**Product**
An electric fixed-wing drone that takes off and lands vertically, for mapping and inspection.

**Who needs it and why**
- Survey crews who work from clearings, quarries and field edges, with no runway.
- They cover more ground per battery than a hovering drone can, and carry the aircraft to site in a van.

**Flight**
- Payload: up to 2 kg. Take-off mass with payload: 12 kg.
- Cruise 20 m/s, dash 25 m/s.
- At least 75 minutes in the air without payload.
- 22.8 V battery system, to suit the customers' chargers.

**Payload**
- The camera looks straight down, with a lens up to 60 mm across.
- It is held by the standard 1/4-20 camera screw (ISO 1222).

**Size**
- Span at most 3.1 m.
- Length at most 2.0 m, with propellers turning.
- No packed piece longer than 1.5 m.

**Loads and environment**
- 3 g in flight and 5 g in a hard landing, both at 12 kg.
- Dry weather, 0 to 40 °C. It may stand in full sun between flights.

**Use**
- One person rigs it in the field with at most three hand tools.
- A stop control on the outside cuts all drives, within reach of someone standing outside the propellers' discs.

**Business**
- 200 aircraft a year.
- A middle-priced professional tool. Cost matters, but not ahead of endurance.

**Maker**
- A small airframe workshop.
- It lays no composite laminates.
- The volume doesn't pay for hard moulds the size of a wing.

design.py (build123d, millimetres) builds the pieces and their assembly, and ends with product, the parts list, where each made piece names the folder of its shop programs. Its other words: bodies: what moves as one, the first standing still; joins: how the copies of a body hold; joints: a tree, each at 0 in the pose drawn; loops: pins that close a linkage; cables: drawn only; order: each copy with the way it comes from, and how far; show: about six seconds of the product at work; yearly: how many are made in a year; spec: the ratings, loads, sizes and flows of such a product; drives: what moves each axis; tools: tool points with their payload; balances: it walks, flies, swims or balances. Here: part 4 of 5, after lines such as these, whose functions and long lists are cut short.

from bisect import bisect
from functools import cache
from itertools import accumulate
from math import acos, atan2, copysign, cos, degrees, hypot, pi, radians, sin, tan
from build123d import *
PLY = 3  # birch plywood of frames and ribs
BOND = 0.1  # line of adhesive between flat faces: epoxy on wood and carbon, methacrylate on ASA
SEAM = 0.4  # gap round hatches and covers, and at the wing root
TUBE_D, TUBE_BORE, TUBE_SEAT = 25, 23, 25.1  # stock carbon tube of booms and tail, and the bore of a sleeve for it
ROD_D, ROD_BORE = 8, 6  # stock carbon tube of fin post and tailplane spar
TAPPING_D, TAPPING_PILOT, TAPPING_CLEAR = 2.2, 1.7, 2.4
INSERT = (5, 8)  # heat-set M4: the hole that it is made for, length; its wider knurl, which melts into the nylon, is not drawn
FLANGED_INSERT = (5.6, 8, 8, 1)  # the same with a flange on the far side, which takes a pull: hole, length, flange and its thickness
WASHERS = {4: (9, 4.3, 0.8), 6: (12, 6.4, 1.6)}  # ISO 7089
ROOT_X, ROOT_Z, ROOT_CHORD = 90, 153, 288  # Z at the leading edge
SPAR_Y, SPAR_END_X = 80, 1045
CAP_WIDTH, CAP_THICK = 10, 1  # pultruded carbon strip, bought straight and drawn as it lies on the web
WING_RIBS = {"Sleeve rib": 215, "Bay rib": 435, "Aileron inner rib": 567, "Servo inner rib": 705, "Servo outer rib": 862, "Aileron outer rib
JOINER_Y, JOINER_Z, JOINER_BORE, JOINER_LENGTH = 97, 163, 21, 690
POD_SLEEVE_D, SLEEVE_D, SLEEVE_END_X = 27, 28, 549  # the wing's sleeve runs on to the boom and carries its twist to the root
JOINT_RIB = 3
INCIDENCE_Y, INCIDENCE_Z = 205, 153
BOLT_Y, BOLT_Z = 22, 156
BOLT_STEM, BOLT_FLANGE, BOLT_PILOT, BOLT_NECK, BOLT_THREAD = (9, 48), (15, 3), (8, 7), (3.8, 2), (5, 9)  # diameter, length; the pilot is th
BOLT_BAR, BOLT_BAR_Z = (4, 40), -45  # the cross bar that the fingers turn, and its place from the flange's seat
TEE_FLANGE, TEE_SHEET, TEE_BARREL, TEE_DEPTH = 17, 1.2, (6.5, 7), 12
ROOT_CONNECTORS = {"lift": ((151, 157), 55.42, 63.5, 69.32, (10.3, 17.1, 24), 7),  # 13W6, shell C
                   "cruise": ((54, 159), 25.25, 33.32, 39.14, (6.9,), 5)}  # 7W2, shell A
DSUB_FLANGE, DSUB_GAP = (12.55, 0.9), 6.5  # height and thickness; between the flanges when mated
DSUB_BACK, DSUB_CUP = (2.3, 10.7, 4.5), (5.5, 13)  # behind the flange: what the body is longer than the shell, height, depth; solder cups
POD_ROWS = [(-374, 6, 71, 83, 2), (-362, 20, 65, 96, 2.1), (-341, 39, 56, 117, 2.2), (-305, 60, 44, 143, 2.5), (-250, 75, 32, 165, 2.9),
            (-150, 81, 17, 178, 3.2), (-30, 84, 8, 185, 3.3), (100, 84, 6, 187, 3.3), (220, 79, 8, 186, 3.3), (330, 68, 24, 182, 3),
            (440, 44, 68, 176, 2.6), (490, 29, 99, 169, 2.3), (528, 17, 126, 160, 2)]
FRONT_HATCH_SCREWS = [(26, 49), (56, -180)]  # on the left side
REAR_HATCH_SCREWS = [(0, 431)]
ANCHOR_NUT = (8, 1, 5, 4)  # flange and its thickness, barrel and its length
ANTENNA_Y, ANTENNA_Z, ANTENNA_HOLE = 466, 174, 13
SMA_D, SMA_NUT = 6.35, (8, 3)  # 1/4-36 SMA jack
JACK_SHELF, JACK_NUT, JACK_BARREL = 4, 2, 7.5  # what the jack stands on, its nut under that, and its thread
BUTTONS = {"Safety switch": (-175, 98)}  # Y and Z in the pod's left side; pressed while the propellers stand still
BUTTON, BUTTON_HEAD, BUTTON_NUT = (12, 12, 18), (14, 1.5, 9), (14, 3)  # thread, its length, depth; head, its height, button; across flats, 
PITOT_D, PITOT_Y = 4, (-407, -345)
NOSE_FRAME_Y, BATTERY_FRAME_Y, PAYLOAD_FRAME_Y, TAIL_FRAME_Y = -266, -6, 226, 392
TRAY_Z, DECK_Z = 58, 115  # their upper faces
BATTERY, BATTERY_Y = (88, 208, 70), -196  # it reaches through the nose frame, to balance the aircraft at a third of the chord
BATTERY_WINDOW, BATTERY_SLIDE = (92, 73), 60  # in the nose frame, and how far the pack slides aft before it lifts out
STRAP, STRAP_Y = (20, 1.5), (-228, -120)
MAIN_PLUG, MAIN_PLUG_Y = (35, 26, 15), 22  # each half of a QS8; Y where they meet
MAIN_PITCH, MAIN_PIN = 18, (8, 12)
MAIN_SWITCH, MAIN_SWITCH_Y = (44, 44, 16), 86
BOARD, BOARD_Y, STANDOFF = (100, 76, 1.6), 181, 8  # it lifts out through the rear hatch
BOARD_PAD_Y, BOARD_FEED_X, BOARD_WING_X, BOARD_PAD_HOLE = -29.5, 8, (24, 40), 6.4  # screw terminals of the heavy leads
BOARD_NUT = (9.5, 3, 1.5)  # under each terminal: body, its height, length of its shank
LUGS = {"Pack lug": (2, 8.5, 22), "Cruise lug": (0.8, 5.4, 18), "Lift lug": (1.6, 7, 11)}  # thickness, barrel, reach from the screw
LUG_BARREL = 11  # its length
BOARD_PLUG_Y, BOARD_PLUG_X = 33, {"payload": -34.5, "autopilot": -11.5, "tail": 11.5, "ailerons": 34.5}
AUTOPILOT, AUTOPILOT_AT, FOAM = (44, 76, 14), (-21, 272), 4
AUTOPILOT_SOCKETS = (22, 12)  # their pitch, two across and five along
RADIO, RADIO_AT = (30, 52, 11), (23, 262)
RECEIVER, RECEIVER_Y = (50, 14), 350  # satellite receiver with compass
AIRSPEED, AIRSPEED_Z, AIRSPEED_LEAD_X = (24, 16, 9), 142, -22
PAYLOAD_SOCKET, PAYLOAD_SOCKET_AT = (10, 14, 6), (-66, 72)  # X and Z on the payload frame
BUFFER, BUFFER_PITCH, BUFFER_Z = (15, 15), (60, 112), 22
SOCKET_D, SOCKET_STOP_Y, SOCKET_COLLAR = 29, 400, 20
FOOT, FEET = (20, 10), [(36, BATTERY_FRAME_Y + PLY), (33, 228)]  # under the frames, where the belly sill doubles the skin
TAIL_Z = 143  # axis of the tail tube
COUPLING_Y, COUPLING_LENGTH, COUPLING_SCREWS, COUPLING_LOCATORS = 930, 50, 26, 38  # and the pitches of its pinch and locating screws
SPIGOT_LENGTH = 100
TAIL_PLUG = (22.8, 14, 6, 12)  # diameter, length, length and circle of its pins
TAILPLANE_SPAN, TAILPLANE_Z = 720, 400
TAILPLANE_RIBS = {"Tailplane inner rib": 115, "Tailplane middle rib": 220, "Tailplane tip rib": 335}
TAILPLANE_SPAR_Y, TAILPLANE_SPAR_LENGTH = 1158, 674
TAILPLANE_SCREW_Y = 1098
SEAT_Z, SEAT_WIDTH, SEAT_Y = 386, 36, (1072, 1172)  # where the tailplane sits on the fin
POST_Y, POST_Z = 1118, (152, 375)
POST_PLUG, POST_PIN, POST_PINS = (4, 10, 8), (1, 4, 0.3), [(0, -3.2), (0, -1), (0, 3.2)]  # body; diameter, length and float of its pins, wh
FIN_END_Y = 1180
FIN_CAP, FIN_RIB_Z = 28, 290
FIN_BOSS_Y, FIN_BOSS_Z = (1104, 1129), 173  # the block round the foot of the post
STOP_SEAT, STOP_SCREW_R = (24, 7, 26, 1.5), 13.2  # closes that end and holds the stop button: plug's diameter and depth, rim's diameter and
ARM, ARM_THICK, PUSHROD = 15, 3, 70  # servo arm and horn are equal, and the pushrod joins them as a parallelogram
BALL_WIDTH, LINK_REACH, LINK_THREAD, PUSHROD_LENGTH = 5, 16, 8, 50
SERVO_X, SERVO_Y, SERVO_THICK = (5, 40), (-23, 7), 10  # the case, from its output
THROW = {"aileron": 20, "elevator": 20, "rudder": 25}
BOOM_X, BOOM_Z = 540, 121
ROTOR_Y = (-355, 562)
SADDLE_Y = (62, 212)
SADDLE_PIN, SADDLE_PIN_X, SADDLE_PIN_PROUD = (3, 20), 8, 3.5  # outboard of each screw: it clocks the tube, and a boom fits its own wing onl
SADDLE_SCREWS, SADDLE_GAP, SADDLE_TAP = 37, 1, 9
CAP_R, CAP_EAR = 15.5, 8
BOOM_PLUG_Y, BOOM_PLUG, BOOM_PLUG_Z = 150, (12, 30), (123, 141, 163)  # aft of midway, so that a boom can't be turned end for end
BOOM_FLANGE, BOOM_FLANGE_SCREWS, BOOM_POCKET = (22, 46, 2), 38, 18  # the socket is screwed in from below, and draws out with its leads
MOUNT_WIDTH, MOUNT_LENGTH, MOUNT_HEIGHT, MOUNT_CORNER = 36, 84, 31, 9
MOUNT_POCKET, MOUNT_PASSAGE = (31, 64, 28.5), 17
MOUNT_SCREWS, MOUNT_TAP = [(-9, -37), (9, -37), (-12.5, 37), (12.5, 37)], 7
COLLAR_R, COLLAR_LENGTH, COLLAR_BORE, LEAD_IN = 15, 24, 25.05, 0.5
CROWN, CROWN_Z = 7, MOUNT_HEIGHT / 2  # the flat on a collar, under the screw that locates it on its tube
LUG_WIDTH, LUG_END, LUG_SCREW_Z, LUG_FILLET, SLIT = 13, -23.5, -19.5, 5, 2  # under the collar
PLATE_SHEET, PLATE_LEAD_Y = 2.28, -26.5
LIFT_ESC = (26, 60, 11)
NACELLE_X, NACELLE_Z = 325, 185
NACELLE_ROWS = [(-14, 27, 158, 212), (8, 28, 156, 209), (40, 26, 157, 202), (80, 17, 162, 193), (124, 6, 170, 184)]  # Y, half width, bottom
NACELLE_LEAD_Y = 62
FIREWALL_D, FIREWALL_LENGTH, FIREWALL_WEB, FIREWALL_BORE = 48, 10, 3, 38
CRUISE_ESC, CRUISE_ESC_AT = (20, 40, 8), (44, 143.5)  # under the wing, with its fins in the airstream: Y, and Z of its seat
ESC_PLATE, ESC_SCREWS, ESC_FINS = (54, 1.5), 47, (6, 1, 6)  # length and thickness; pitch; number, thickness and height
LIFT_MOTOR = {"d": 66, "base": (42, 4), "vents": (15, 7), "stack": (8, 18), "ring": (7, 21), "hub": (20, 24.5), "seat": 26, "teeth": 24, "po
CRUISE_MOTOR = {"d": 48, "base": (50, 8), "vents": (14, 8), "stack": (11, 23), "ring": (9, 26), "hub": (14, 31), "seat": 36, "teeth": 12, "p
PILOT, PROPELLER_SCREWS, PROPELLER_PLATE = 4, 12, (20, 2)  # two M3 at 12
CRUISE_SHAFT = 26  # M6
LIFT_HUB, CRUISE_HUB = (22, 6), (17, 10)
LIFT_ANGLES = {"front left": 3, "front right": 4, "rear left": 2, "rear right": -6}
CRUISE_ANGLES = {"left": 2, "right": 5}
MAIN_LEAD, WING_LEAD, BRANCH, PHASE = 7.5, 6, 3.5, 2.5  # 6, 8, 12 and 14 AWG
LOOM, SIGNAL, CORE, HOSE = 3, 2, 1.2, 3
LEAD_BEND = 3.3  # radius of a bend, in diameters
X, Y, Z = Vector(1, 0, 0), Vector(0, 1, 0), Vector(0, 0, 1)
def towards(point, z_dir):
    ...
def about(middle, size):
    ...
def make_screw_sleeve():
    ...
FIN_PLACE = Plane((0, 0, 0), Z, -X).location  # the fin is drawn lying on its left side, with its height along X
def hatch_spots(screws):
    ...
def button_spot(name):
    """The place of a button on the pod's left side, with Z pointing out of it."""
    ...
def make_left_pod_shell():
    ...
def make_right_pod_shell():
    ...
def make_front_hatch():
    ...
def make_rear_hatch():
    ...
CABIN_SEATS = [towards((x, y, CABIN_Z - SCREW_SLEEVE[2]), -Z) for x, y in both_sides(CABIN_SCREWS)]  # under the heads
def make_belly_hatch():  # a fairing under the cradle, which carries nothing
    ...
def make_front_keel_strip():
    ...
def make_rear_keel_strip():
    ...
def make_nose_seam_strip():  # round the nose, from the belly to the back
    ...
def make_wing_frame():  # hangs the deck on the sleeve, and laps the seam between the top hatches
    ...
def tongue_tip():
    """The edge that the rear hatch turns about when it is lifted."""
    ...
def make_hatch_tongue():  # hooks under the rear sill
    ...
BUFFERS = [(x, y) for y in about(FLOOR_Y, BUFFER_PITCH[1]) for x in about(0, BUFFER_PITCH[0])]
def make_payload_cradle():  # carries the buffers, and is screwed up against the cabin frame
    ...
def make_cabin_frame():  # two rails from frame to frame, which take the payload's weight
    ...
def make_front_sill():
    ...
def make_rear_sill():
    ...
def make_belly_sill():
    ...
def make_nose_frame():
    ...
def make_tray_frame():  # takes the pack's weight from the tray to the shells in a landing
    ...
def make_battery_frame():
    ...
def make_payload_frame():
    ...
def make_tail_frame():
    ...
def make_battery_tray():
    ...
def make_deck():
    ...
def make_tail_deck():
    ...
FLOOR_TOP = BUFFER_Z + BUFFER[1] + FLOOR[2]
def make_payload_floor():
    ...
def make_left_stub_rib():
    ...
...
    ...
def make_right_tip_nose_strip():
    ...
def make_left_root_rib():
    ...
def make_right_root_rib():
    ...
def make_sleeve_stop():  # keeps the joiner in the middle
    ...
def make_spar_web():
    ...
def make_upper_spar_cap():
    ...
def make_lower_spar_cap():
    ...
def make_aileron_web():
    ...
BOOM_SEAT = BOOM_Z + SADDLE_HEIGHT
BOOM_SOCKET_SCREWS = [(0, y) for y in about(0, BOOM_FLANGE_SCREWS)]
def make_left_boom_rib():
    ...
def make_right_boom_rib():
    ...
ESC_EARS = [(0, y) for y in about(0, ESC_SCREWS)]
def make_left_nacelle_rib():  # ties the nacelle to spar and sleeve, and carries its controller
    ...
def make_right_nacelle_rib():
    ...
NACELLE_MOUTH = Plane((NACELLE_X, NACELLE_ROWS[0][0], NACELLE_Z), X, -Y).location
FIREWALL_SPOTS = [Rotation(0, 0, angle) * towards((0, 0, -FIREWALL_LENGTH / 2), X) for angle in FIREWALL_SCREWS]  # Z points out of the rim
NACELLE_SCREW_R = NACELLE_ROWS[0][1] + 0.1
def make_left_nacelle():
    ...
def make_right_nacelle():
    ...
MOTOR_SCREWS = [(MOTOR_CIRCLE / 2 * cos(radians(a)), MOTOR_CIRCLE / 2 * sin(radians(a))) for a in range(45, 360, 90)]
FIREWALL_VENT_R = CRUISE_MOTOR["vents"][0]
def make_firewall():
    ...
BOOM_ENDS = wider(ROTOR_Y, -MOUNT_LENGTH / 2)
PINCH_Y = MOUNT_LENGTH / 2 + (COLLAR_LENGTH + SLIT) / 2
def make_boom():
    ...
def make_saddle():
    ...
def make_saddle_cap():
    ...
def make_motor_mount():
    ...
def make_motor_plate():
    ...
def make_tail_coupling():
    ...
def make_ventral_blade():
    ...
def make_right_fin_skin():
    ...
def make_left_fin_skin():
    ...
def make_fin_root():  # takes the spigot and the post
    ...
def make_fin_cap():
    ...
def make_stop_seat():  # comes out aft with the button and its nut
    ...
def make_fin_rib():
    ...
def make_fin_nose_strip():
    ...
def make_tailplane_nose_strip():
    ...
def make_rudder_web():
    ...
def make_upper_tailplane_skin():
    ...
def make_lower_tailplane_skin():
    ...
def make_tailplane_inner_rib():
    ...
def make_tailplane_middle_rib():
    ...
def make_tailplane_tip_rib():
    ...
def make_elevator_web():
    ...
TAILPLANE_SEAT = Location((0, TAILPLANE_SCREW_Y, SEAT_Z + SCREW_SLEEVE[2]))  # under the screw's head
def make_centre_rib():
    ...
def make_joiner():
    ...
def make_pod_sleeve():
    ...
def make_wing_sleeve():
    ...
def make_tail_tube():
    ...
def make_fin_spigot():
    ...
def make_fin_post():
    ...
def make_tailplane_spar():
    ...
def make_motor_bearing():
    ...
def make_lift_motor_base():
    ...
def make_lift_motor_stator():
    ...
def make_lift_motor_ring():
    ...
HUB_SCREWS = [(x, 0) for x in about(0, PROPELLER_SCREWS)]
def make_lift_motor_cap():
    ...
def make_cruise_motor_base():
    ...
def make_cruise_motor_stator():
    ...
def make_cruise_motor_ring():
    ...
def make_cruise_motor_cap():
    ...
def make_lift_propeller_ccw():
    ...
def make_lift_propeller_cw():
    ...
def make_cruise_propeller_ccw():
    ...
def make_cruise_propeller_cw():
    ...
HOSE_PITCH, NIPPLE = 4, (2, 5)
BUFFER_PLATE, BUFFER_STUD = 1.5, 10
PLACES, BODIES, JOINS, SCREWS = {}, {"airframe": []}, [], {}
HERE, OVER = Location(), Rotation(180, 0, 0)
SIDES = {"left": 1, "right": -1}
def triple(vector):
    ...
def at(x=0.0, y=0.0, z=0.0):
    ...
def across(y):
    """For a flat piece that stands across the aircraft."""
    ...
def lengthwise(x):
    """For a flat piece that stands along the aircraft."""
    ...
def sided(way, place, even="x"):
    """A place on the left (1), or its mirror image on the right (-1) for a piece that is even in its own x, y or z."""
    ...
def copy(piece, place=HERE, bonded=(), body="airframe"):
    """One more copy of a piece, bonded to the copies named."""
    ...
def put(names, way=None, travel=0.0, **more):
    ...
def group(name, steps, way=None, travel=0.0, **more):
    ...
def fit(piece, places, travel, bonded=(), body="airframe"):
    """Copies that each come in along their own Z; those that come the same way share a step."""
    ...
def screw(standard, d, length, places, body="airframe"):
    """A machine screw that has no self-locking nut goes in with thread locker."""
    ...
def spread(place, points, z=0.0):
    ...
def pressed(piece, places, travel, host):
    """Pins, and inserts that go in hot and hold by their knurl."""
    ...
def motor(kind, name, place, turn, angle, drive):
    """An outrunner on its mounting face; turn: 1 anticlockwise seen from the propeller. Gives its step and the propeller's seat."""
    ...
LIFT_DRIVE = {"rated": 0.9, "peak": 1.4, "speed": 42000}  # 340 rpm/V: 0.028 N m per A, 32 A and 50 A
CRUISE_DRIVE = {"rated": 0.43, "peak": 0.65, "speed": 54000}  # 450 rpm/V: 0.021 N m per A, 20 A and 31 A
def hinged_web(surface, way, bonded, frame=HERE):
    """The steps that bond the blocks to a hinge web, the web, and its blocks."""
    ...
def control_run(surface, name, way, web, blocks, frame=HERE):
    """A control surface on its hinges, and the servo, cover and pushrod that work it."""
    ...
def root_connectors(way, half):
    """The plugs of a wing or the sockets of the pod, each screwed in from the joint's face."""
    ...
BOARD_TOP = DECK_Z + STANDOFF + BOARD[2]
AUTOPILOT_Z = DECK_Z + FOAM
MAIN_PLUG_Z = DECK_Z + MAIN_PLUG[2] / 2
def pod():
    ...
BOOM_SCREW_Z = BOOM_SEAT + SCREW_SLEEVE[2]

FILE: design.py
def wing(side, way):
    """The steps that build a wing on its lower skin, which lies in a cradle of its own shape, and those that fit its propeller."""
    hand, spanwise = side.capitalize(), lambda x, y, z: towards((way * x, y, z), X * way)
    lower = copy(f"{hand} lower skin")
    strips = [copy(f"{hand} {name}", sided(way, strip_place(k)), [lower]) for k, name in enumerate(NOSE_STRIPS)]
    cap = copy("Lower spar cap", sided(way, across(SPAR_Y), "z"), [lower])
    web = copy("Spar web", sided(way, across(SPAR_Y), "z"), [cap])
    ribs = [copy(name, lengthwise(way * x), [lower] + [web] * (SLEEVE_END_X < x < SPAR_END_X)) for name, x in WING_RIBS.items()]
    root, nacelle_rib, boom_rib = (copy(f"{hand} {name} rib", bonded=[lower, web]) for name in ("root", "nacelle", "boom"))
    frame = copy(f"{hand} servo frame", bonded=[lower])
    web_steps, rear_web, blocks = hinged_web("aileron", way, [lower, frame])
    root_steps = [put(root), *fit("Tee nut", [spanwise(ROOT_X + TEE_DEPTH, BOLT_Y, BOLT_Z)], 10, [root]),
                  *fit("Incidence pin", [towards((way * ROOT_X, INCIDENCE_Y, INCIDENCE_Z), X * -way)], 15, [root])]
    sleeve = copy("Wing sleeve", spanwise(ROOT_X + BOND, JOINER_Y, JOINER_Z), [root, nacelle_rib, boom_rib, *(rib for rib, x in zip(ribs, WING_RIBS.values()) if x < SLEEVE_END_X)])
    sleeve_steps = [put(sleeve), *fit("Sleeve stop", [spanwise(JOINER_LENGTH / 2 + SEAM + PLY / 2, JOINER_Y, JOINER_Z)], SLEEVE_END_X - JOINER_LENGTH / 2 + 5, [sleeve])]
    stringers = [copy(name, sided(way, across(y), "z"), [lower]) for name, (y, _, _) in STRINGERS.items()]
    steps = [put(lower), *(put(strip, Z, 20) for strip in strips), put(cap, Z, 10), put(web, Z, 10), put(ribs, Z, 45), put([nacelle_rib, boom_rib], Z, 50), put(frame, Z, 20),
             *group(f"{side} aileron web", web_steps, -Plane(sided(way, hinge_place("aileron"))).z_dir, 20), *group(f"{side} root rib", root_steps, Z, 45),
             *group(f"{side} sleeve", sleeve_steps, X * -way, SLEEVE_END_X - ROOT_X + 5), put(stringers, Z, 45)]
    cap = copy("Upper spar cap", sided(way, across(SPAR_Y), "z"), [web])
    upper = copy(f"{hand} upper skin", bonded=[lower, cap, root, nacelle_rib, boom_rib, frame, rear_web, *ribs, *stringers, *strips])
    socket, controller = at(way * BOOM_X, BOOM_PLUG_Y, BOOM_PLUG_Z[1]), at(way * NACELLE_X, *CRUISE_ESC_AT)
    steps += [put(cap, Z, 10), put(upper, Z, 50), put(copy(f"{hand} nacelle", bonded=[nacelle_rib, upper]), Z, 45),
              *fit("Screw sleeve", [at(way * BOOM_X, y, BOOM_SCREW_Z) for y in SADDLE_Y], 45, [boom_rib]), *root_connectors(way, "plug"),
              put(copy("Boom socket", socket), -Z, 25), *screw("TAPPING", TAPPING_D, 6.5, [spot * OVER for spot in spread(socket, BOOM_SOCKET_SCREWS, BOOM_SEAT - BOOM_PLUG_Z[1] - BOOM_FLANGE[2])]),
              put(copy("Cruise controller", controller), -Z, 15), *screw("TAPPING", TAPPING_D, 6.5, [spot * OVER for spot in spread(controller, ESC_EARS, -ESC_PLATE[1])])]

    mouth, name = sided(way, NACELLE_MOUTH), f"{side} cruise rotor"
    unit, seat = motor("Cruise", name, mouth, way, CRUISE_ANGLES[side], CRUISE_DRIVE)
    power = [put(copy("Firewall", mouth)), unit, *screw("ISO4762", 3, 8, [place * OVER for place in spread(mouth, MOTOR_SCREWS, -FIREWALL_WEB)])]
    steps += [*group(f"{side} cruise drive", power, -Y, 20), *screw("ISO10642", 3, 8, [mouth * spot * at(z=NACELLE_SCREW_R) for spot in FIREWALL_SPOTS])]
    last = [*fit(f"Cruise propeller {'CCW' if way > 0 else 'CW'}", [seat], 30, body=name), *fit("Washer M6", [seat * at(z=CRUISE_HUB[1])], 20, body=name),
            *fit("Lock nut M6", [seat * at(z=CRUISE_HUB[1] + WASHERS[6][2])], 20, body=name)]
    return steps + control_run("aileron", f"{side} aileron", way, rear_web, blocks), last


def wing_bolt(side, way):
    """It goes in through the front hatch."""
    place = towards((way * (ROOT_X - JOINT_RIB), BOLT_Y, BOLT_Z), X * way)
    bolt = copy("Wing bolt", place)
    bar = pressed("Cross bar", [place * towards((BOLT_BAR[1] / 2, 0, BOLT_BAR_Z), X)], BOLT_BAR[1], bolt)
    return group(f"{side} wing bolt", [put(bolt), *bar], path=[[-way * 56, 0, 0], [0, 0, 60]])


def mount_place(way, end):
    return at(way * BOOM_X, ROTOR_Y[end], BOOM_Z) * Rotation(0, 0, 180 * end)


def boom(side, way):
    """The steps that build a boom with its two lift drives, and those that fit its propellers."""
    axis = at(way * BOOM_X, 0, BOOM_Z)
    tube = copy("Boom", axis)
    steps, last = [put(tube), *fit("Boom plug", [at(way * BOOM_X, BOOM_PLUG_Y, BOOM_PLUG_Z[1])], 20, [tube])], []
    for y in SADDLE_Y:
        halves = [copy(piece, sided(way, at(BOOM_X, 0, BOOM_Z) * across(y), "z")) for piece in ("Saddle", "Saddle cap")]
        JOINS.extend([half, tube, "clamp"] for half in halves)
        pin = pressed("Saddle pin", [at(way * (BOOM_X + SADDLE_PIN_X), y, BOOM_SEAT + SADDLE_PIN_PROUD)], SADDLE_PIN[1], halves[0])
        steps += [put(halves[0], Z, 20), *pin, put(halves[1], -Z, 20), *screw("ISO4762", 3, 16, [axis * at(x, y, -SADDLE_GAP / 2 - CAP_EAR) * OVER for x in about(0, SADDLE_SCREWS)])]
    for end, where in enumerate(("front", "rear")):
        place, name, turn = mount_place(way, end), f"{where} {side} lift rotor", way * (2 * end - 1)
        mount, top = copy("Motor mount", place), place * at(z=MOUNT_HEIGHT / 2 + PLATE_SHEET)
        JOINS.append([mount, tube, "clamp"])
        unit, seat = motor("Lift", name, top, turn, LIFT_ANGLES[f"{where} {side}"], LIFT_DRIVE)
        power = [put(copy("Motor plate", top * at(z=-PLATE_SHEET / 2))), *fit("Grommet", [top * at(0, PLATE_LEAD_Y, -PLATE_SHEET / 2)], 8), unit,
                 *screw("ISO4762", 3, 6, [spot * OVER for spot in spread(top, MOTOR_SCREWS, -PLATE_SHEET)])]
        steps += [put(mount, Y * (2 * end - 1), COLLAR_LENGTH + 5), *screw("ISO7380", 3, 5, [place * at(0, PINCH_Y, CROWN_Z)]),
                  *screw("ISO4762", 3, 12, [place * towards((LUG_WIDTH / 2, PINCH_Y, LUG_SCREW_Z), X)]),
                  *fit("Lift controller", [place * at(z=MOUNT_HEIGHT / 2 - MOUNT_POCKET[2])], 35, [mount]),  # on heat-conducting tape
                  *group(f"{where} {side} lift drive", power, Z, 15), *screw("ISO7380", 3, 8, spread(top, MOUNT_SCREWS))]
        last += [*fit(f"Lift propeller {'CCW' if turn > 0 else 'CW'}", [seat], 15, body=name), *fit("Propeller plate", [seat * at(z=LIFT_HUB[1])], 5, body=name),
                 *screw("ISO7380", 3, 12, spread(seat, HUB_SCREWS, LIFT_HUB[1] + PROPELLER_PLATE[1]), name)]
    return steps, last


def fin():
    left = copy("Left fin skin", FIN_PLACE)
    root, cap, strip = (copy(piece, FIN_PLACE, [left]) for piece in ("Fin root", "Fin cap", "Fin nose strip"))
    post = copy("Fin post", at(0, POST_Y, POST_Z[0]), [root, cap])
    bay, rib = copy("Rudder servo frame", FIN_PLACE, [left, post]), copy("Fin rib", FIN_PLACE * lengthwise(FIN_RIB_Z), [left, post])
    cap_steps = [put(cap), *pressed("Flanged insert", [at(0, TAILPLANE_SCREW_Y, SEAT_Z - FLANGED_INSERT[1]) * OVER], FIN_CAP + 5, cap), *fit("Post plug", [POST_TOP], 15, [cap])]
    web_steps, web, blocks = hinged_web("rudder", 1, [left, bay, rib, cap], FIN_PLACE)
    frame = [put(root), put(post, Z, 30), put(bay, Z, POST_Z[1] - FIN_BOSS_Z), put(rib, Z, POST_Z[1] - FIN_RIB_Z + 5), *group("fin cap", cap_steps, Z, 40), *group("rudder web", web_steps, Y, 15)]
    spigot, right = copy("Fin spigot", TAIL_JOINT, [root]), copy("Right fin skin", FIN_PLACE, [left, root, cap, web, rib, bay, strip])
    steps = [put(left), put(strip, -X, 20), *group("fin frame", frame, -X, 30), put(right, -X, 25), put(copy("Ventral blade", FIN_PLACE, [left, right]), -Z, 10),
             put(spigot, -Y, SPIGOT_LENGTH), put(copy("Fin plug", TAIL_JOINT, [spigot]), -Y, 20)]
    _, depth, _, rim = STOP_SEAT
    stop = [put(copy("Stop seat", FIN_FOOT)), *fit("Stop button", [FIN_FOOT * at(z=rim)], 20), *fit("Button nut", [FIN_FOOT * at(z=-depth) * OVER], 20)]
    steps += [*group("stop button", stop, Y, 25),
              *screw("TAPPING", TAPPING_D, 6.5, [towards((way * STOP_SCREW_R, FIN_END_Y - depth / 2, TAIL_Z), X * way) for way in SIDES.values()])]
    return steps + control_run("rudder", "rudder", 1, web, blocks, FIN_PLACE), spigot


def tailplane():
    lower = copy("Lower tailplane skin")
    strips = [copy("Tailplane nose strip", at(z=TAILPLANE_Z) * Rotation(0, turn, 0) * at(z=-TAILPLANE_Z), [lower]) for turn in (0, 180)]
    spar = copy("Tailplane spar", towards((-TAILPLANE_SPAR_LENGTH / 2, TAILPLANE_SPAR_Y, TAILPLANE_Z), X))
    ribs = [copy(piece, bonded=[spar, lower]) for piece in ("Centre rib", "Elevator servo frame")]
    frame = [put(spar), *(put(rib, X, TAILPLANE_SPAN / 2) for rib in ribs), *fit("Tailplane socket", [POST_TOP], 25, ribs[:1]), *fit("Screw sleeve", [TAILPLANE_SEAT], 30, ribs[:1])]
    for name, x in TAILPLANE_RIBS.items():
        for way in SIDES.values():
            ribs.append(copy(name, lengthwise(way * x), [spar, lower]))
            frame.append(put(ribs[-1], X * way, TAILPLANE_SPAN / 2 - x))
    web_steps, web, blocks = hinged_web("elevator", 1, [lower, *ribs[:-2]])
    steps = [put(lower), *(put(strip, Z, 15) for strip in strips), *group("tailplane ribs", frame + group("elevator web", web_steps, Y, 50), Z, 30),
             put(copy("Upper tailplane skin", bonded=[lower, web, *ribs, *strips]), Z, 25)]
    return steps + control_run("elevator", "elevator", 1, web, blocks)


def payload_cabin():
    hatch = copy("Belly hatch")
    feet = spread(at(z=BUFFER_Z), BUFFERS)
    cradle = copy("Payload cradle", bonded=[hatch])
    steps = [put(hatch), put(cradle, Z, 20), *pressed("Insert", feet, 10, cradle), *fit("Screw sleeve", CABIN_SEATS, 30, [cradle])]
    steps += [put([copy("Buffer plate", foot), copy("Buffer rubber", foot), copy("Buffer plate", foot * at(z=BUFFER[1]) * OVER)], Z, 15) for foot in feet]
    return steps + [put(copy("Payload floor"), Z, 15), *fit("Washer M4", spread(at(z=FLOOR_TOP), BUFFERS), 10),
                    *fit("Lock nut M4", spread(at(z=FLOOR_TOP + WASHERS[4][2]), BUFFERS), 10)]


def hatch_screws(screws):
    return screw("ISO7380", 3, 8, hatch_spots(screws))


def aircraft():
    order, tail_tube = pod()
    order.append(put(copy("Joiner", towards((-JOINER_LENGTH / 2, JOINER_Y, JOINER_Z), X)), X, JOINER_LENGTH))
    propellers = []
    for side, way in SIDES.items():
        (wing_steps, cruise), (boom_steps, lift) = wing(side, way), boom(side, way)
        order += [*group(f"{side} wing", wing_steps, X * way, JOINER_LENGTH / 2), *wing_bolt(side, way),
                  *group(f"{side} boom", boom_steps, -Z, 40), *screw("ISO7380", 4, 30, [at(way * BOOM_X, y, BOOM_SCREW_Z) for y in SADDLE_Y])]
        propellers += cruise + lift
    coupling, (fin_steps, spigot) = copy("Tail coupling", at(0, COUPLING_Y, TAIL_Z)), fin()
    JOINS.extend([coupling, tube, "clamp"] for tube in (tail_tube, spigot))
    order += [put(coupling, Y, COUPLING_LENGTH), *group("fin", fin_steps, Y, COUPLING_LENGTH),
              *screw("ISO7380", 3, 5, [at(0, y, TAIL_Z + CROWN_Z) for y in about(COUPLING_Y, COUPLING_LOCATORS)]),
              *screw("ISO4762", 3, 12, [towards((LUG_WIDTH / 2, y, TAIL_Z + LUG_SCREW_Z), X) for y in about(COUPLING_Y, COUPLING_SCREWS)]),
              *group("tailplane", tailplane(), Z, 30), *screw("ISO7380", 4, 30, [TAILPLANE_SEAT]),
              *group("payload cabin", payload_cabin(), -Z, 90), *screw("ISO7380", 4, 30, CABIN_SEATS)]
    battery = copy("Battery", at(0, BATTERY_Y, TRAY_Z))
    straps = [copy("Battery strap", across(y)) for y in STRAP_Y]
    JOINS.extend([strap, other, "tie"] for strap in straps for other in (battery, "Battery tray-1"))  # drawn tight and closed by hook and loop
    order += [put(battery, path=[[0, BATTERY_SLIDE, 0], [0, 0, 140]]), *(put(strap, in_place="threaded") for strap in straps),
              put(copy("Battery plug", across(MAIN_PLUG_Y) * at(0, MAIN_PLUG_Z)), path=[[0, -MAIN_PIN[1] - 2, 0], [0, 0, 80]]),
              put(copy("Front hatch"), Z, 20), *hatch_screws(FRONT_HATCH_SCREWS),
              *group("rear hatch", [put(hatch := copy("Rear hatch")), put(copy("Hatch tongue", bonded=[hatch]), -Z, 10)], path=[[0, 12, 0], [0, 0, 30]], turn={"at": triple(tongue_tip()), "axis": [1, 0, 0], "angle": 8}),
              *hatch_screws(REAR_HATCH_SCREWS)]
    return order + propellers


TAIL_JOINT = towards((0, COUPLING_Y, TAIL_Z), Y)
POST_TOP = at(0, POST_Y, SEAT_Z)
FIN_FOOT = towards((0, FIN_END_Y, TAIL_Z), Y)
NOSE_Z = (POD_ROWS[0][2] + POD_ROWS[0][3]) / 2
ORDER = aircraft()


# ======== Wiring ========


def lead(d, colour, *corners):
    """A cable from the first point to the last, which rounds each corner between them."""
    points = [Vector(corner) for corner in corners]
    ways = [(b - a).normalized() for a, b in zip(points, points[1:])]
    needs = [0, *(LEAD_BEND * d * tan(radians(a.get_angle(b)) / 2) for a, b in zip(ways, ways[1:])), 0]
    through = []
    for a, b, way, first, last in zip(points, points[1:], ways, needs, needs[1:]):
        straight = (b - a).length - first - last
        ends = [a + way * first, b - way * last] if straight > d or not first * last else [a + (b - a) * (first / (first + last))]
        through += [["airframe", [round(v, 2) for v in end], [round(v, 3) for v in way]] for end in ends]
    return {"d": d, "finish": f"{colour} rubber", "through": through}


def servo_lead(*corners):
    """Supply, return and signal side by side."""
    points, skew = [Vector(corner) for corner in corners], Vector(1, 1, 1) * 0.75 * CORE
    ways = (points[1] - points[0]).normalized(), (points[-1] - points[-2]).normalized()
    shifts = [skew - ways[0] * skew.dot(ways[0]), *[skew] * (len(points) - 2), skew - ways[1] * skew.dot(ways[1])]
    return [lead(CORE, colour, *(point + shift * k for point, shift in zip(points, shifts))) for k, colour in enumerate(("brown", "red", "orange"), -1)]


POLES = {"red": 1, "black": -1}
CUPS, SIGNAL_PINS = (DSUB_GAP / 2 + DSUB_FLANGE[1] + depth for depth in (DSUB_CUP[1], DSUB_BACK[2]))  # from the wing joint
(LIFT_Y, LIFT_Z), (CRUISE_Y, CRUISE_Z) = (row[0] for row in ROOT_CONNECTORS.values())
LIFT_CUP, CRUISE_CUP = ROOT_CONNECTORS["lift"][4][1], ROOT_CONNECTORS["cruise"][4][0]


def this_side(way, *points):
    return [(way * x, y, z) for x, y, z in points]


def bus_leads():
    """From the pack through its plug and the main switch to the board, and from there to the wings."""
    pads, pack, switch, cups = BOARD_Y + BOARD_PAD_Y, TRAY_Z + BATTERY[2], about(MAIN_SWITCH_Y, MAIN_SWITCH[1]), ROOT_X - CUPS
    feed, cruise = ((pads - LUGS[name][2], BOARD_TOP + LUGS[name][1] / 2) for name in ("Pack lug", "Cruise lug"))
    lift = pads + LUGS["Lift lug"][2], BOARD_TOP + LUGS["Cruise lug"][0] + LUGS["Lift lug"][0] + LUG_BARREL
    leads = []
    for (colour, pole), x in zip(POLES.items(), BOARD_WING_X):
        main, lug = pole * MAIN_PITCH / 2, pole * BOARD_FEED_X
        leads += [lead(MAIN_LEAD, colour, (main, -160, pack), (main, -160, 153), (main, -70, 153), (main, -26, MAIN_PLUG_Z), (main, MAIN_PLUG_Y - MAIN_PLUG[1], MAIN_PLUG_Z)),
                  lead(MAIN_LEAD, colour, (main, MAIN_PLUG_Y + MAIN_PLUG[1], MAIN_PLUG_Z), (main, switch[0], MAIN_PLUG_Z)),
                  lead(MAIN_LEAD, colour, (lug, switch[1], feed[1] - 2), (lug, switch[1] + 5, feed[1] - 2), (lug, feed[0] - 5, feed[1]), (lug, *feed))]
        rear, front = LIFT_Y + pole * LIFT_CUP, CRUISE_Y - pole * CRUISE_CUP
        for way in SIDES.values():
            leads += [lead(WING_LEAD, colour, *this_side(way, (x, *lift), (x, lift[0], LIFT_Z + 3), (56, rear, LIFT_Z), (cups, rear, LIFT_Z))),
                      lead(BRANCH, colour, *this_side(way, (x, *cruise), (x, 122, cruise[1]), (x + 3, 108, 133), (x + 3, front + 16, 133), (56, front, 133), (56, front, CRUISE_Z), (cups, front, CRUISE_Z)))]
    return leads


def pod_leads():
    plugs, top, pins, sensor = BOARD_Y + BOARD_PLUG_Y, AUTOPILOT_Z + AUTOPILOT[2], ROOT_X - SIGNAL_PINS, NOSE_FRAME_Y - PLY / 2
    (left, right), back, level = about(AUTOPILOT_AT[0], AUTOPILOT_SOCKETS[0])[::-1], AUTOPILOT_AT[1] + AUTOPILOT[1] / 2, DECK_Z + 7
    rows = [AUTOPILOT_AT[1] + AUTOPILOT_SOCKETS[1] * k for k in range(-2, 3)]
    out_of = lambda x, y, z, to: [(x, y, top), (x, y, z), (to, y, z)]  # of the autopilot, and to one side
    from_board = lambda use, z, shift=0: [(BOARD_PLUG_X[use] + shift, plugs, height) for height in (BOARD_TOP, z)]
    into = lambda name, x: [(x, *BUTTONS[name]), (button_spot(name) * at(z=-BUTTON[2])).position]
    leads = [lead(HOSE, "clear", (pole * HOSE_PITCH / 2, sensor - AIRSPEED[2] - NIPPLE[1], AIRSPEED_Z), (pole * 2, -290, AIRSPEED_Z), (pole * 2, -299, 137), (pole * 2, -313, 126), (pole * 2, -334, NOSE_Z), (pole, PITOT_Y[1], NOSE_Z)) for pole in POLES.values()]
    for way, x, row in ((1, left, 1), (-1, right, 0)):  # throttle and aileron signals, and the ailerons' supply
        leads += [lead(LOOM, "grey", *out_of(x, rows[row], 149, way * 52), *this_side(way, (58, 200, 149), (58, LIFT_Y - 2, 147), (68, LIFT_Y - 2, LIFT_Z), (pins, LIFT_Y - 2, LIFT_Z))),
                  lead(SIGNAL, "grey", *out_of(x, rows[row + 1], 145, way * 54), *this_side(way, (64, 210, 128), (64, CRUISE_Y, 128), (64, CRUISE_Y, CRUISE_Z), (pins, CRUISE_Y, CRUISE_Z))),
                  lead(SIGNAL, "black", *from_board("ailerons", 153, way * 2), *this_side(way, (62, 204, 153), (62, LIFT_Y + 3, 147), (70, LIFT_Y + 3, LIFT_Z), (pins, LIFT_Y + 3, LIFT_Z)))]
    (socket_x, socket_z), socket_y = PAYLOAD_SOCKET_AT, PAYLOAD_FRAME_Y - (PLY + PAYLOAD_SOCKET[2]) / 2
    forward, tail = [(68, 210, 125), (68, 20, 125), (56, -20, 126), (53, -70, 98)], COUPLING_Y - TAIL_PLUG[1]
    return leads + [
        lead(LOOM, "black", *from_board("autopilot", 144), (left, rows[0], 144), (left, rows[0], top)),
        lead(LOOM, "black", *from_board("payload", 143), (-59, 196, 143), (-59, 196, 101), (socket_x, socket_y, 101), (socket_x, socket_y, socket_z + PAYLOAD_SOCKET[1] / 2)),
        lead(LOOM, "black", *from_board("tail", 140), (11.5, 300, 140), (2, 350, TAIL_Z), (2, tail, TAIL_Z)),
        lead(SIGNAL, "grey", (left, rows[4], top), (left, rows[4], TAIL_Z), (-2, 350, TAIL_Z), (-2, tail, TAIL_Z)),
        lead(SIGNAL, "grey", *out_of(right, rows[2], 142, -58), *this_side(-1, *forward), (-53, -215, 98), (-50, -250, 137),
             (AIRSPEED_LEAD_X, -252, AIRSPEED_Z), (AIRSPEED_LEAD_X, sensor - 5, AIRSPEED_Z), (-AIRSPEED[0] / 2, sensor - 5, AIRSPEED_Z)),
        lead(SIGNAL, "grey", *out_of(left, rows[3], 145, 56), *forward, *into("Safety switch", 53)),
        lead(SIGNAL, "red", (3, MAIN_SWITCH_Y + MAIN_SWITCH[1] / 2, DECK_Z + 2), (3, 316, DECK_Z + 2), (3, 316, TAIL_Z - 4.5), (3, tail, TAIL_Z - 4.5)),  # to the stop button, under the board
        lead(SIGNAL, "grey", (AUTOPILOT_AT[0] + AUTOPILOT[0] / 2, RADIO_AT[1], level), (RADIO_AT[0] - RADIO[0] / 2, RADIO_AT[1], level)),
        lead(SIGNAL, "grey", (-5, back, level), (-5, RECEIVER_Y - RECEIVER[0] / 2 + 0.5, level)),
        lead(SIGNAL, "black", (RADIO_AT[0], RADIO_AT[1] + RADIO[1] / 2, level), (RADIO_AT[0], 298, level), (RADIO_AT[0], 325, 148), (0, 380, 168), (0, 402, 168), (0, 424, 159.8),
             (0, ANTENNA_Y, 159.8), (0, ANTENNA_Y, ANTENNA_Z - JACK_BARREL))]


def servo_terminal(surface, out=0.0):
    return ((FIN_PLACE if surface == "rudder" else HERE) * servo_place(surface) * at(SERVO_X[1] + out, sum(SERVO_Y) / 2)).position


def tail_leads():
    start, rudder, socket = COUPLING_Y + TAIL_PLUG[1], servo_terminal("rudder"), SEAT_Z + POST_PLUG[2]
    return [lead(SIGNAL, "red", (3, start, TAIL_Z - 6), (3, 1132, TAIL_Z - 6), (0, 1150, TAIL_Z), (0, FIN_END_Y + STOP_SEAT[3] - BUTTON[2], TAIL_Z)),
            *servo_lead((rudder.X, start, TAIL_Z + 2), (rudder.X, rudder.Y, TAIL_Z + 2), rudder),
            *servo_lead((-2, start, TAIL_Z - 2), (-2, 1080, TAIL_Z - 2), (0, POST_Y, TAIL_Z - 2), (0, POST_Y, SEAT_Z - POST_PLUG[2])),
            *servo_lead((0, POST_Y, socket), (0, POST_Y, socket + 7), servo_terminal("elevator", 15), servo_terminal("elevator"))]


def wing_leads(way):
    cups, pins, socket, height = ROOT_X + CUPS, ROOT_X + SIGNAL_PINS, BOOM_X - BOOM_PLUG[0] / 2, BOOM_PLUG_Z[2] - 4
    controller = CRUISE_ESC_AT[1] + CRUISE_ESC[2]
    runs = [(WING_LEAD, colour, (cups, LIFT_Y + pole * LIFT_CUP, LIFT_Z), (130, LIFT_Y + pole * LIFT_CUP, LIFT_Z), (190, lane, height), (socket, lane, height))
            for (colour, pole), lane in zip(POLES.items(), (LANES[1] + 1, LANES[0] + 4.5))]
    runs.append((SIGNAL, "grey", (pins, LIFT_Y - 1, LIFT_Z), (118, LIFT_Y - 1, LIFT_Z), (190, LANES[1] - 5, height), (socket, LANES[1] - 5, height)))
    for d, colour, start, pole, x, z in ((BRANCH, "red", cups, 1, -4, 164), (BRANCH, "black", cups, -1, -4, 164), (SIGNAL, "grey", pins, 0, 5, 168)):
        cup, lane = CRUISE_Y - pole * CRUISE_CUP, NACELLE_LEAD_Y - 3 - 2.5 * pole
        runs.append((d, colour, (start, cup, CRUISE_Z), (130, cup, CRUISE_Z), (250, lane, z), (NACELLE_X + x, lane, z), (NACELLE_X + x, lane, controller)))
    for x, z in ((-1, 0), (0, 1), (1, 0)):
        vent, foot = (NACELLE_X + x * FIREWALL_VENT_R, NACELLE_Z + z * FIREWALL_VENT_R), (NACELLE_X + 6 * x, CRUISE_ESC_AT[0] - 16)
        runs.append((PHASE, "black", (*foot, controller), (*foot, vent[1]), (vent[0], 2, vent[1]), (vent[0], NACELLE_ROWS[0][0] + 2 - CRUISE_MOTOR["stack"][0], vent[1])))
    aileron = [(pins, LIFT_Y + 3, LIFT_Z), (112, LIFT_Y + 3, LIFT_Z), (135, LIFT_Y + 3, 165.5), (190, LANES[1], 165.5), (600, LANES[1], 166), (712, LANES[1], 163), servo_terminal("aileron", 20), servo_terminal("aileron")]
    leads = [lead(d, colour, *this_side(way, *points)) for d, colour, *points in runs] + servo_lead(*this_side(way, *aileron))
    floor = MOUNT_HEIGHT / 2 - MOUNT_POCKET[2]
    for end, rotor in enumerate(ROTOR_Y):
        spot, length = lambda *p: (mount_place(way, end) * at(*p)).position, abs(BOOM_PLUG_Y - rotor) - BOOM_PLUG[1] / 2
        for d, colour, x, z in ((BRANCH, "red", 2.2, 0), (BRANCH, "black", -2.2, 0), (SIGNAL, "grey", 0, 3)):
            leads.append(lead(d, colour, spot(x, length, 4 + z), spot(x, length - 30, 4 + z), spot(x, 80, z - 6), spot(x, LIFT_ESC[1] / 2, z - 6)))
        for x, y in ((-1.3, PLATE_LEAD_Y - 0.75), (1.3, PLATE_LEAD_Y - 0.75), (0, PLATE_LEAD_Y + 1.5)):
            leads.append(lead(PHASE, "black", spot(x, y, floor + LIFT_ESC[2]), spot(x, y, MOUNT_HEIGHT / 2 + PLATE_SHEET + LIFT_MOTOR["stack"][0] - 2)))
    return leads


# ======== The product ========


def made(material, finish, *names):
    return {name: {"folder": name.lower().replace(" ", "_"), "material": material, "finish": finish} for name in names}

def bought(name, material, finish, grams=None, threads=()):
    """threads: male, diameter, pitch, and the two ends."""
    return {"bought": name, "material": material, "finish": finish, **({"grams": grams} if grams else {}),
            **({"threads": [{"male": male, "d": d, "pitch": pitch, "from": list(a), "to": list(b)} for male, d, pitch, a, b in threads]} if threads else {})}


def carbon(name, d, bore, length):
    return bought(f"{name}, {d} x {bore} x {length:g}", "carbon fibre", "#1b1b1d plastic", round(CARBON * pi / 4 * (d * d - bore * bore) * length, 1))


def motor_pieces(kind, name, size, base_finish, ring_finish, grams, shaft):
    feet = [(False, 3, 0.5, (x, y, 0), (x, y, size["base"][1])) for x, y in MOTOR_SCREWS]
    return {f"{kind} motor base": bought(name, "aluminium", base_finish, grams[0], feet), f"{kind} motor stator": bought(name, "copper", "copper", grams[1]),
            f"{kind} motor bearing": bought(name, "steel", "steel", 4), f"{kind} motor ring": bought(name, "steel", ring_finish, grams[2]),
            f"{kind} motor cap": bought(name, "aluminium", "aluminium", grams[3], shaft)}


def handed(*names):
    return [f"{side.capitalize()} {name}" for name in names for side in SIDES]


ALUMINIUM, SHEET = "aluminium 6061-T6", "aluminium 5052-H32"
WHITE, BLACK, GREY = "white paint", "black plastic", "dark grey plastic"
BLACK_METAL, GREY_METAL = "#1e1e20 anodised aluminium", "#85837e anodised aluminium"
SERVO, LINK, HINGE = "thin wing servo 30 x 10 x 35, metal gears, 7.4 V, 0.8 N m", "ball link M2 with 4.8 mm ball", "pinned hinge 3 x 30"
BUFFER_NAME = "rubber buffer mount 15 x 15 M4, two studs 10 mm"
CARBON = 0.00155  # grams a cubic millimetre

PIECES = {
    **made("ASA", WHITE, *handed("pod shell", "upper skin", "lower skin", "fin skin"), "Upper tailplane skin", "Lower tailplane skin", "Front hatch", "Rear hatch", "Belly hatch"),
    **made("ASA", "white plastic", "Front sill", "Rear sill", "Belly sill"),
    **made("PA12", WHITE, *handed("nacelle"), "Fin cap"),
    **made("PA12", "white plastic", "Hatch tongue", "Payload cradle", "Payload floor", "Cabin frame", "Wing frame", "Tail socket", "Fin root", "Stop seat", "Centre rib", "Elevator servo frame", "Rudder servo frame",
           "Nose seam strip", "Front keel strip", "Rear keel strip", "Fin nose strip", "Tailplane nose strip",
           *handed("stub rib", "root rib", "nacelle rib", "boom rib", "servo frame", *NOSE_STRIPS)),
    **made("plywood", "birch", "Nose frame", "Tray frame", "Battery frame", "Payload frame", "Tail frame", "Battery tray", "Deck", "Tail deck",
           *WING_RIBS, *TAILPLANE_RIBS, "Spar web", "Aileron web", "Elevator web", "Rudder web", "Fin rib", "Sleeve stop"),
    **made("foam", "white foam", *STRINGERS), **made("spruce", "spruce", "Hinge block"),
    **made("plywood", WHITE, "Ventral blade"), **made("spruce", WHITE, "Aileron", "Elevator", "Rudder"),
    **made(SHEET, WHITE, "Servo cover"), **made(SHEET, "aluminium", "Horn"), **made(SHEET, GREY_METAL, "Motor plate"),
    **made(ALUMINIUM, GREY_METAL, "Motor mount"), **made(ALUMINIUM, BLACK_METAL, "Saddle", "Saddle cap", "Tail coupling", "Nose bush"),
    **made(ALUMINIUM, "aluminium", "Firewall", "Incidence pin", "Screw sleeve"), **made("steel 42CrMo4", "blackened steel", "Wing bolt"), **made("FR4", "green plastic", "Power board"),
    "Boom": carbon("carbon tube with plug slot and locating holes", TUBE_D, TUBE_BORE, BOOM_ENDS[1] - BOOM_ENDS[0]),
    "Tail tube": carbon("carbon tube, notched and drilled", TUBE_D, TUBE_BORE, COUPLING_Y - SOCKET_STOP_Y),
    "Fin spigot": carbon("carbon tube, notched and drilled", TUBE_D, TUBE_BORE, SPIGOT_LENGTH),
    "Joiner": carbon("carbon tube", TUBE_D, JOINER_BORE, JOINER_LENGTH),
    "Pod sleeve": carbon("carbon tube", POD_SLEEVE_D, TUBE_SEAT, 2 * (ROOT_X - BOND)),
    "Wing sleeve": carbon("carbon tube, wound at 45 degrees", SLEEVE_D, TUBE_SEAT, SLEEVE_END_X - ROOT_X - BOND),
    "Fin post": carbon("carbon tube", ROD_D, ROD_BORE, POST_Z[1] - POST_Z[0]),
    "Tailplane spar": carbon("carbon tube", ROD_D, ROD_BORE, TAILPLANE_SPAR_LENGTH),
    **{f"{side} spar cap": bought(f"pultruded carbon strip {CAP_WIDTH} x {CAP_THICK}", "carbon fibre", BLACK, 15) for side in ("Upper", "Lower")},
    **motor_pieces("Lift", "brushless outrunner motor 6010, 340 KV, 24 V, 50 A", LIFT_MOTOR, BLACK_METAL, "blackened steel", (22, 120, 56, 24),
                   [(False, 3, 0.5, (x, y, LIFT_MOTOR["seat"]), (x, y, LIFT_MOTOR["seat"] - 5)) for x, y in HUB_SCREWS]),
    **motor_pieces("Cruise", "brushless outrunner motor 4112, 450 KV, 24 V, 40 A", CRUISE_MOTOR, "copper", "blackened steel", (30, 82, 42, 22),
                   [(True, 6, 1, (0, 0, CRUISE_MOTOR["seat"] + CRUISE_HUB[1] - 2), (0, 0, CRUISE_MOTOR["seat"] + CRUISE_SHAFT))]),
    **{f"Lift propeller {turn}": bought(f"carbon propeller 18.5 x 6.3 {turn}", "carbon fibre", GREY, 40) for turn in ("CW", "CCW")},
    **{f"Cruise propeller {turn}": bought(f"propeller 12 x 8 {turn}", "PA6-GF30", GREY, 26) for turn in ("CW", "CCW")},
    "Propeller plate": bought("propeller cover plate, two M3 at 12", "aluminium", "aluminium", 1.5),
    "Lift controller": bought("brushless speed controller 6S 60 A", "aluminium", BLACK, 55),
    "Cruise controller": bought("brushless speed controller 6S 40 A with finned heat sink", "aluminium", BLACK, 36),
    "Battery": bought("lithium polymer battery 6S 22.8 V 25 Ah, with protection board, thermistor and carrying loop", "lithium polymer", GREY, 2700),
    "Battery strap": bought("rubber-lined hook-and-loop strap 20 wide", "fabric", "black fabric", 6) | {"flexible": True},
    "Battery plug": bought("QS8-S anti-spark plug, female, 110 A and 300 A briefly", "PA6", BLACK, 22),
    "Battery socket": bought("QS8 socket, male, 110 A and 300 A briefly", "PA6", BLACK, 20),
    "Autopilot": bought("autopilot with gyroscopes, accelerometers and barometer, 5 V 3 W", "aluminium", BLACK, 70),
    "Autopilot foam": bought("self-adhesive damping pad", "foam", "grey foam", 2),
    "Radio": bought("telemetry and command radio, 5 V 2 W", "aluminium", BLACK, 35),
    "Receiver": bought("satellite receiver with compass, 5 V", "ABS", BLACK, 32),
    "Main switch": bought("solid-state battery switch 6S, 200 A and 300 A briefly, with short-circuit trip", "aluminium", BLACK, 85),
    **{name: bought(f"{kind} push button 12 mm, sealed, 5 V", "aluminium", finish, 6, [(True, BUTTON[0], 0.75, (0, 0, 0), (0, 0, -BUTTON[1]))])
       for name, kind, finish in (("Stop button", "latching", "red plastic"), ("Safety switch", "illuminated", BLACK))},
    "Button nut": bought("panel nut M12 x 0.75", "brass", "brass", 1.4, [(False, BUTTON[0], 0.75, (0, 0, 0), (0, 0, BUTTON_NUT[1]))]),
    **{name: bought(f"{kind} M5", "copper", "copper", grams) for name, kind, grams in (("Pack lug", "cable lug 6 AWG,", 5), ("Lift lug", "right-angle cable lug 8 AWG,", 3.5), ("Cruise lug", "cable lug 12 AWG,", 1.5))},
    "Board nut": bought("broaching nut M5 for circuit boards", "steel", "zinc steel", 1.3, [(False, 5, 0.8, (0, 0, -BOARD_NUT[2]), (0, 0, BOARD_NUT[1]))]),
    "Airspeed sensor": bought("differential pressure sensor, 5 V", "ABS", BLACK, 5),
    "Payload socket": bought("XT30 socket", "PA6", "yellow plastic", 2),
    "Pitot tube": bought("pitot-static tube 4 mm", "aluminium", BLACK_METAL, 3),
    "Antenna jack": bought("SMA bulkhead jack with MMCX back", "brass", "brass", 5, [(True, SMA_D, 0.7, (0, 0, a), (0, 0, b)) for a, b in ((SMA_NUT[1], SMA_NUT[1] + 6), (0, -JACK_BARREL))]),
    "Jack nut": bought("SMA panel nut 1/4-36", "brass", "brass", 0.4, [(False, SMA_D, 0.7, (0, 0, 0), (0, 0, JACK_NUT))]),
    "Antenna": bought("whip antenna, SMA", "ABS", BLACK, 22, [(False, SMA_D, 0.7, (0, 0, 0), (0, 0, 7))]),
    "Root plug": bought("D-sub 13W6 plug, power pins 40 A", "PBT-GF30", BLACK, 24),
    "Root socket": bought("D-sub 13W6 socket on float bushes, power pins 40 A", "PBT-GF30", BLACK, 24),
    "Cruise plug": bought("D-sub 7W2 plug, power pins 40 A", "PBT-GF30", BLACK, 10),
    "Cruise socket": bought("D-sub 7W2 socket on float bushes, power pins 40 A", "PBT-GF30", BLACK, 10),
    "Boom plug": bought("keyed power and signal plug 2 + 4, 150 A", "PA6", BLACK, 14),
    "Boom socket": bought("keyed power and signal socket 2 + 4 with flange, 150 A", "PA6", BLACK, 15),
    "Fin plug": bought("keyed circular plug, 6 pins", "PA6", BLACK, 6),
    "Tail tube socket": bought("keyed circular socket, 6 pins", "PA6", BLACK, 6),
    "Post plug": bought("polarised plug, 3 pins", "PA6", BLACK, 0.6),
    "Tailplane socket": bought("polarised socket, 3 floating contacts", "PA6", BLACK, 0.6),
    "Servo case": bought(SERVO, "aluminium", BLACK, 26),
    "Servo arm": bought(SERVO, "aluminium", "aluminium", 2, [(False, 2, 0.4, (-ARM_THICK / 2, 0, ARM), (ARM_THICK / 2, 0, ARM))]),
    "Ball link": bought(LINK, "PA6", BLACK, 0.4, [(False, 2, 0.4, (0, LINK_REACH, 0), (0, LINK_REACH - LINK_THREAD, 0))]),
    "Link ball": bought(LINK, "brass", "brass", 0.4),
    "Hinge fixed half": bought(HINGE, "PA6", "white plastic", 0.2),
    "Hinge moving half": bought(HINGE, "PA6", "white plastic", 0.2),
    "Buffer plate": bought(BUFFER_NAME, "steel", "zinc steel", 3, [(True, 4, 0.7, (0, 0, 0), (0, 0, -BUFFER_STUD))]),
    "Buffer rubber": bought(BUFFER_NAME, "rubber", "black rubber", 2.5),
    "Grommet": bought("rubber grommet for an 8 mm hole, 2.3 mm panel", "rubber", "black rubber", 0.2),
    "Anchor nut": bought("bond-on self-locking anchor nut M3", "steel", "zinc steel", 0.6, [(False, 3, 0.5, (0, 0, 0), (0, 0, ANCHOR_NUT[3]))]),
    "Tee nut": bought("self-locking tee nut M5", "steel", "zinc steel", 2.5, [(False, 5, 0.8, (0, 0, -TEE_BARREL[1]), (0, 0, TEE_SHEET))]),
    "Standoff": bought(f"hexagon standoff M3 x {STANDOFF}", "brass", "brass", 1.3, [(False, 3, 0.5, (0, 0, 0), (0, 0, STANDOFF))]),
    "Flanged insert": bought("flanged heat-set insert M4", "brass", "brass", 1.1, [(False, 4, 0.7, (0, 0, -FLANGED_INSERT[1]), (0, 0, FLANGED_INSERT[3]))]),
    **{name: bought(f"slotted spring pin ISO 8752 {d} x {length}, heavy duty", "spring steel", "oiled spring steel", grams) | {"flexible": True}
       for name, (d, length), grams in (("Saddle pin", SADDLE_PIN, 0.7), ("Cross bar", BOLT_BAR, 2.4))},
    "Pushrod": {"bought": f"ROD M2x{PUSHROD_LENGTH}"}, "Nut M2": {"bought": "ISO4032 M2"},
    **{f"Lock nut M{d}": {"bought": f"ISO10511 M{d}"} for d in WASHERS}, **{f"Washer M{d}": {"bought": f"ISO7089 M{d}"} for d in WASHERS},
    "Insert": {"bought": f"INSERT M4x{INSERT[1]}"}, "Foot": {"bought": f"FOOT {FOOT[0]}x{FOOT[1]}", "finish": "white rubber"},
    **{name: {"bought": f"{standard} {name.split()[-1]}"} for name, (standard, _, _) in SCREWS.items()}}
PIECES["Wing bolt"]["threads"] = [{"male": True, "d": BOLT_THREAD[0], "pitch": 0.8, "from": [0, 0, BOLT_TIP - BOLT_THREAD[1]], "to": [0, 0, BOLT_TIP]}]

LIFT_ROTORS, CRUISE_ROTORS = [f"{where} lift rotor" for where in LIFT_ANGLES], [f"{side} cruise rotor" for side in SIDES]


def flight(lift, cruise, roll, pitch, yaw, seconds):
    surfaces = {"left aileron": roll * THROW["aileron"], "right aileron": -roll * THROW["aileron"], "elevator": pitch * THROW["elevator"], "rudder": yaw * THROW["rudder"]}
    return {"move": dict.fromkeys(LIFT_ROTORS, 360 * lift) | dict.fromkeys(CRUISE_ROTORS, 360 * cruise) | surfaces, "seconds": seconds, "steady": True}


def placed(name, piece):
    return [place * piece for place in PLACES[name]]


if __name__ == "__main__":
    assembly = Compound(children=[
        *placed("Left pod shell", make_left_pod_shell()),  # Left pod shell
        *placed("Right pod shell", make_right_pod_shell()),  # Right pod shell
        *placed("Left upper skin", make_left_upper_skin()),  # Left upper skin
        *placed("Right upper skin", make_right_upper_skin()),  # Right upper skin
        *placed("Left lower skin", make_left_lower_skin()),  # Left lower skin
        *placed("Right lower skin", make_right_lower_skin()),  # Right lower skin
        *placed("Left fin skin", make_left_fin_skin()),  # Left fin skin
        *placed("Right fin skin", make_right_fin_skin()),  # Right fin skin
        *placed("Upper tailplane skin", make_upper_tailplane_skin()),  # Upper tailplane skin
        *placed("Lower tailplane skin", make_lower_tailplane_skin()),  # Lower tailplane skin
        *placed("Front hatch", make_front_hatch()),  # Front hatch
        *placed("Rear hatch", make_rear_hatch()),  # Rear hatch
        *placed("Belly hatch", make_belly_hatch()),  # Belly hatch
        *placed("Front sill", make_front_sill()),  # Front sill
        *placed("Rear sill", make_rear_sill()),  # Rear sill
        *placed("Belly sill", make_belly_sill()),  # Belly sill
        *placed("Left nacelle", make_left_nacelle()),  # Left nacelle
        *placed("Right nacelle", make_right_nacelle()),  # Right nacelle
        *placed("Fin cap", make_fin_cap()),  # Fin cap
        *placed("Hatch tongue", make_hatch_tongue()),  # Hatch tongue
        *placed("Payload cradle", make_payload_cradle()),  # Payload cradle
        *placed("Payload floor", make_payload_floor()),  # Payload floor
        *placed("Cabin frame", make_cabin_frame()),  # Cabin frame
        *placed("Wing frame", make_wing_frame()),  # Wing frame
        *placed("Tail socket", make_tail_socket()),  # Tail socket
        *placed("Fin root", make_fin_root()),  # Fin root
        *placed("Stop seat", make_stop_seat()),  # Stop seat
        *placed("Centre rib", make_centre_rib()),  # Centre rib
        *placed("Elevator servo frame", make_elevator_servo_frame()),  # Elevator servo frame
        *placed("Rudder servo frame", make_rudder_servo_frame()),  # Rudder servo frame
        *placed("Nose seam strip", make_nose_seam_strip()),  # Nose seam strip
        *placed("Front keel strip", make_front_keel_strip()),  # Front keel strip
        *placed("Rear keel strip", make_rear_keel_strip()),  # Rear keel strip
        *placed("Fin nose strip", make_fin_nose_strip()),  # Fin nose strip
        *placed("Tailplane nose strip", make_tailplane_nose_strip()),  # Tailplane nose strip
        *placed("Left stub rib", make_left_stub_rib()),  # Left stub rib
        *placed("Right stub rib", make_right_stub_rib()),  # Right stub rib
        *placed("Left root rib", make_left_root_rib()),  # Left root rib
        *placed("Right root rib", make_right_root_rib()),  # Right root rib
        *placed("Left nacelle rib", make_left_nacelle_rib()),  # Left nacelle rib
        *placed("Right nacelle rib", make_right_nacelle_rib()),  # Right nacelle rib
        *placed("Left boom rib", make_left_boom_rib()),  # Left boom rib
        *placed("Right boom rib", make_right_boom_rib()),  # Right boom rib
        *placed("Left servo frame", make_left_servo_frame()),  # Left servo frame
        *placed("Right servo frame", make_right_servo_frame()),  # Right servo frame
        *placed("Left root nose strip", make_left_root_nose_strip()),  # Left root nose strip
        *placed("Right root nose strip", make_right_root_nose_strip()),  # Right root nose strip
        *placed("Left middle nose strip", make_left_middle_nose_strip()),  # Left middle nose strip
        *placed("Right middle nose strip", make_right_middle_nose_strip()),  # Right middle nose strip
        *placed("Left outer nose strip", make_left_outer_nose_strip()),  # Left outer nose strip
        *placed("Right outer nose strip", make_right_outer_nose_strip()),  # Right outer nose strip
        *placed("Left tip nose strip", make_left_tip_nose_strip()),  # Left tip nose strip
        *placed("Right tip nose strip", make_right_tip_nose_strip()),  # Right tip nose strip
        *placed("Nose frame", make_nose_frame()),  # Nose frame
        *placed("Tray frame", make_tray_frame()),  # Tray frame
        *placed("Battery frame", make_battery_frame()),  # Battery frame
        *placed("Payload frame", make_payload_frame()),  # Payload frame
        *placed("Tail frame", make_tail_frame()),  # Tail frame
        *placed("Battery tray", make_battery_tray()),  # Battery tray
        *placed("Deck", make_deck()),  # Deck
        *placed("Tail deck", make_tail_deck()),  # Tail deck
        *placed("Sleeve rib", make_sleeve_rib()),  # Sleeve rib
        *placed("Bay rib", make_bay_rib()),  # Bay rib
        *placed("Aileron inner rib", make_aileron_inner_rib()),  # Aileron inner rib
        *placed("Servo inner rib", make_servo_inner_rib()),  # Servo inner rib
        *placed("Servo outer rib", make_servo_outer_rib()),  # Servo outer rib
        *placed("Aileron outer rib", make_aileron_outer_rib()),  # Aileron outer rib
        *placed("Tip rib", make_tip_rib()),  # Tip rib
        *placed("Tailplane inner rib", make_tailplane_inner_rib()),  # Tailplane inner rib
        *placed("Tailplane middle rib", make_tailplane_middle_rib()),  # Tailplane middle rib
        *placed("Tailplane tip rib", make_tailplane_tip_rib()),  # Tailplane tip rib
        *placed("Spar web", make_spar_web()),  # Spar web
        *placed("Aileron web", make_aileron_web()),  # Aileron web
        *placed("Elevator web", make_elevator_web()),  # Elevator web
        *placed("Rudder web", make_rudder_web()),  # Rudder web
        *placed("Fin rib", make_fin_rib()),  # Fin rib
        *placed("Sleeve stop", make_sleeve_stop()),  # Sleeve stop
        *placed("Inner nose stringer", make_inner_nose_stringer()),  # Inner nose stringer
        *placed("Outer nose stringer", make_outer_nose_stringer()),  # Outer nose stringer
        *placed("First stringer", make_first_stringer()),  # First stringer
        *placed("Second stringer", make_second_stringer()),  # Second stringer
        *placed("Third stringer", make_third_stringer()),  # Third stringer
        *placed("Fourth stringer", make_fourth_stringer()),  # Fourth stringer
        *placed("Fifth stringer", make_fifth_stringer()),  # Fifth stringer
        *placed("Sixth stringer", make_sixth_stringer()),  # Sixth stringer
        *placed("Hinge block", make_hinge_block()),  # Hinge block
        *placed("Ventral blade", make_ventral_blade()),  # Ventral blade
        *placed("Aileron", make_aileron()),  # Aileron
        *placed("Elevator", make_elevator()),  # Elevator
        *placed("Rudder", make_rudder()),  # Rudder
        *placed("Servo cover", make_servo_cover()),  # Servo cover
        *placed("Horn", make_horn()),  # Horn
        *placed("Motor plate", make_motor_plate()),  # Motor plate
        *placed("Motor mount", make_motor_mount()),  # Motor mount
        *placed("Saddle", make_saddle()),  # Saddle
        *placed("Saddle cap", make_saddle_cap()),  # Saddle cap
        *placed("Tail coupling", make_tail_coupling()),  # Tail coupling
        *placed("Nose bush", make_nose_bush()),  # Nose bush
        *placed("Firewall", make_firewall()),  # Firewall
        *placed("Wing bolt", make_wing_bolt()),  # Wing bolt
        *placed("Incidence pin", make_incidence_pin()),  # Incidence pin
        *placed("Screw sleeve", make_screw_sleeve()),  # Screw sleeve
        *placed("Power board", make_power_board()),  # Power board
        *placed("Boom", make_boom()),  # Boom
        *placed("Tail tube", make_tail_tube()),  # Tail tube
        *placed("Fin spigot", make_fin_spigot()),  # Fin spigot
        *placed("Joiner", make_joiner()),  # Joiner
        *placed("Pod sleeve", make_pod_sleeve()),  # Pod sleeve
        *placed("Wing sleeve", make_wing_sleeve()),  # Wing sleeve
        *placed("Fin post", make_fin_post()),  # Fin post
        *placed("Tailplane spar", make_tailplane_spar()),  # Tailplane spar
        *placed("Upper spar cap", make_upper_spar_cap()),  # Upper spar cap
        *placed("Lower spar cap", make_lower_spar_cap()),  # Lower spar cap
        *placed("Lift motor base", make_lift_motor_base()),  # Lift motor base
        *placed("Lift motor stator", make_lift_motor_stator()),  # Lift motor stator
        *placed("Lift motor bearing", make_motor_bearing()),  # Lift motor bearing
        *placed("Lift motor ring", make_lift_motor_ring()),  # Lift motor ring
        *placed("Lift motor cap", make_lift_motor_cap()),  # Lift motor cap
        *placed("Cruise motor base", make_cruise_motor_base()),  # Cruise motor base
        *placed("Cruise motor stator", make_cruise_motor_stator()),  # Cruise motor stator
        *placed("Cruise motor bearing", make_motor_bearing()),  # Cruise motor bearing
        *placed("Cruise motor ring", make_cruise_motor_ring()),  # Cruise motor ring
        *placed("Cruise motor cap", make_cruise_motor_cap()),  # Cruise motor cap
        *placed("Lift propeller CW", make_lift_propeller_cw()),  # Lift propeller CW
        *placed("Lift propeller CCW", make_lift_propeller_ccw()),  # Lift propeller CCW
        *placed("Cruise propeller CW", make_cruise_propeller_cw()),  # Cruise propeller CW
        *placed("Cruise propeller CCW", make_cruise_propeller_ccw()),  # Cruise propeller CCW
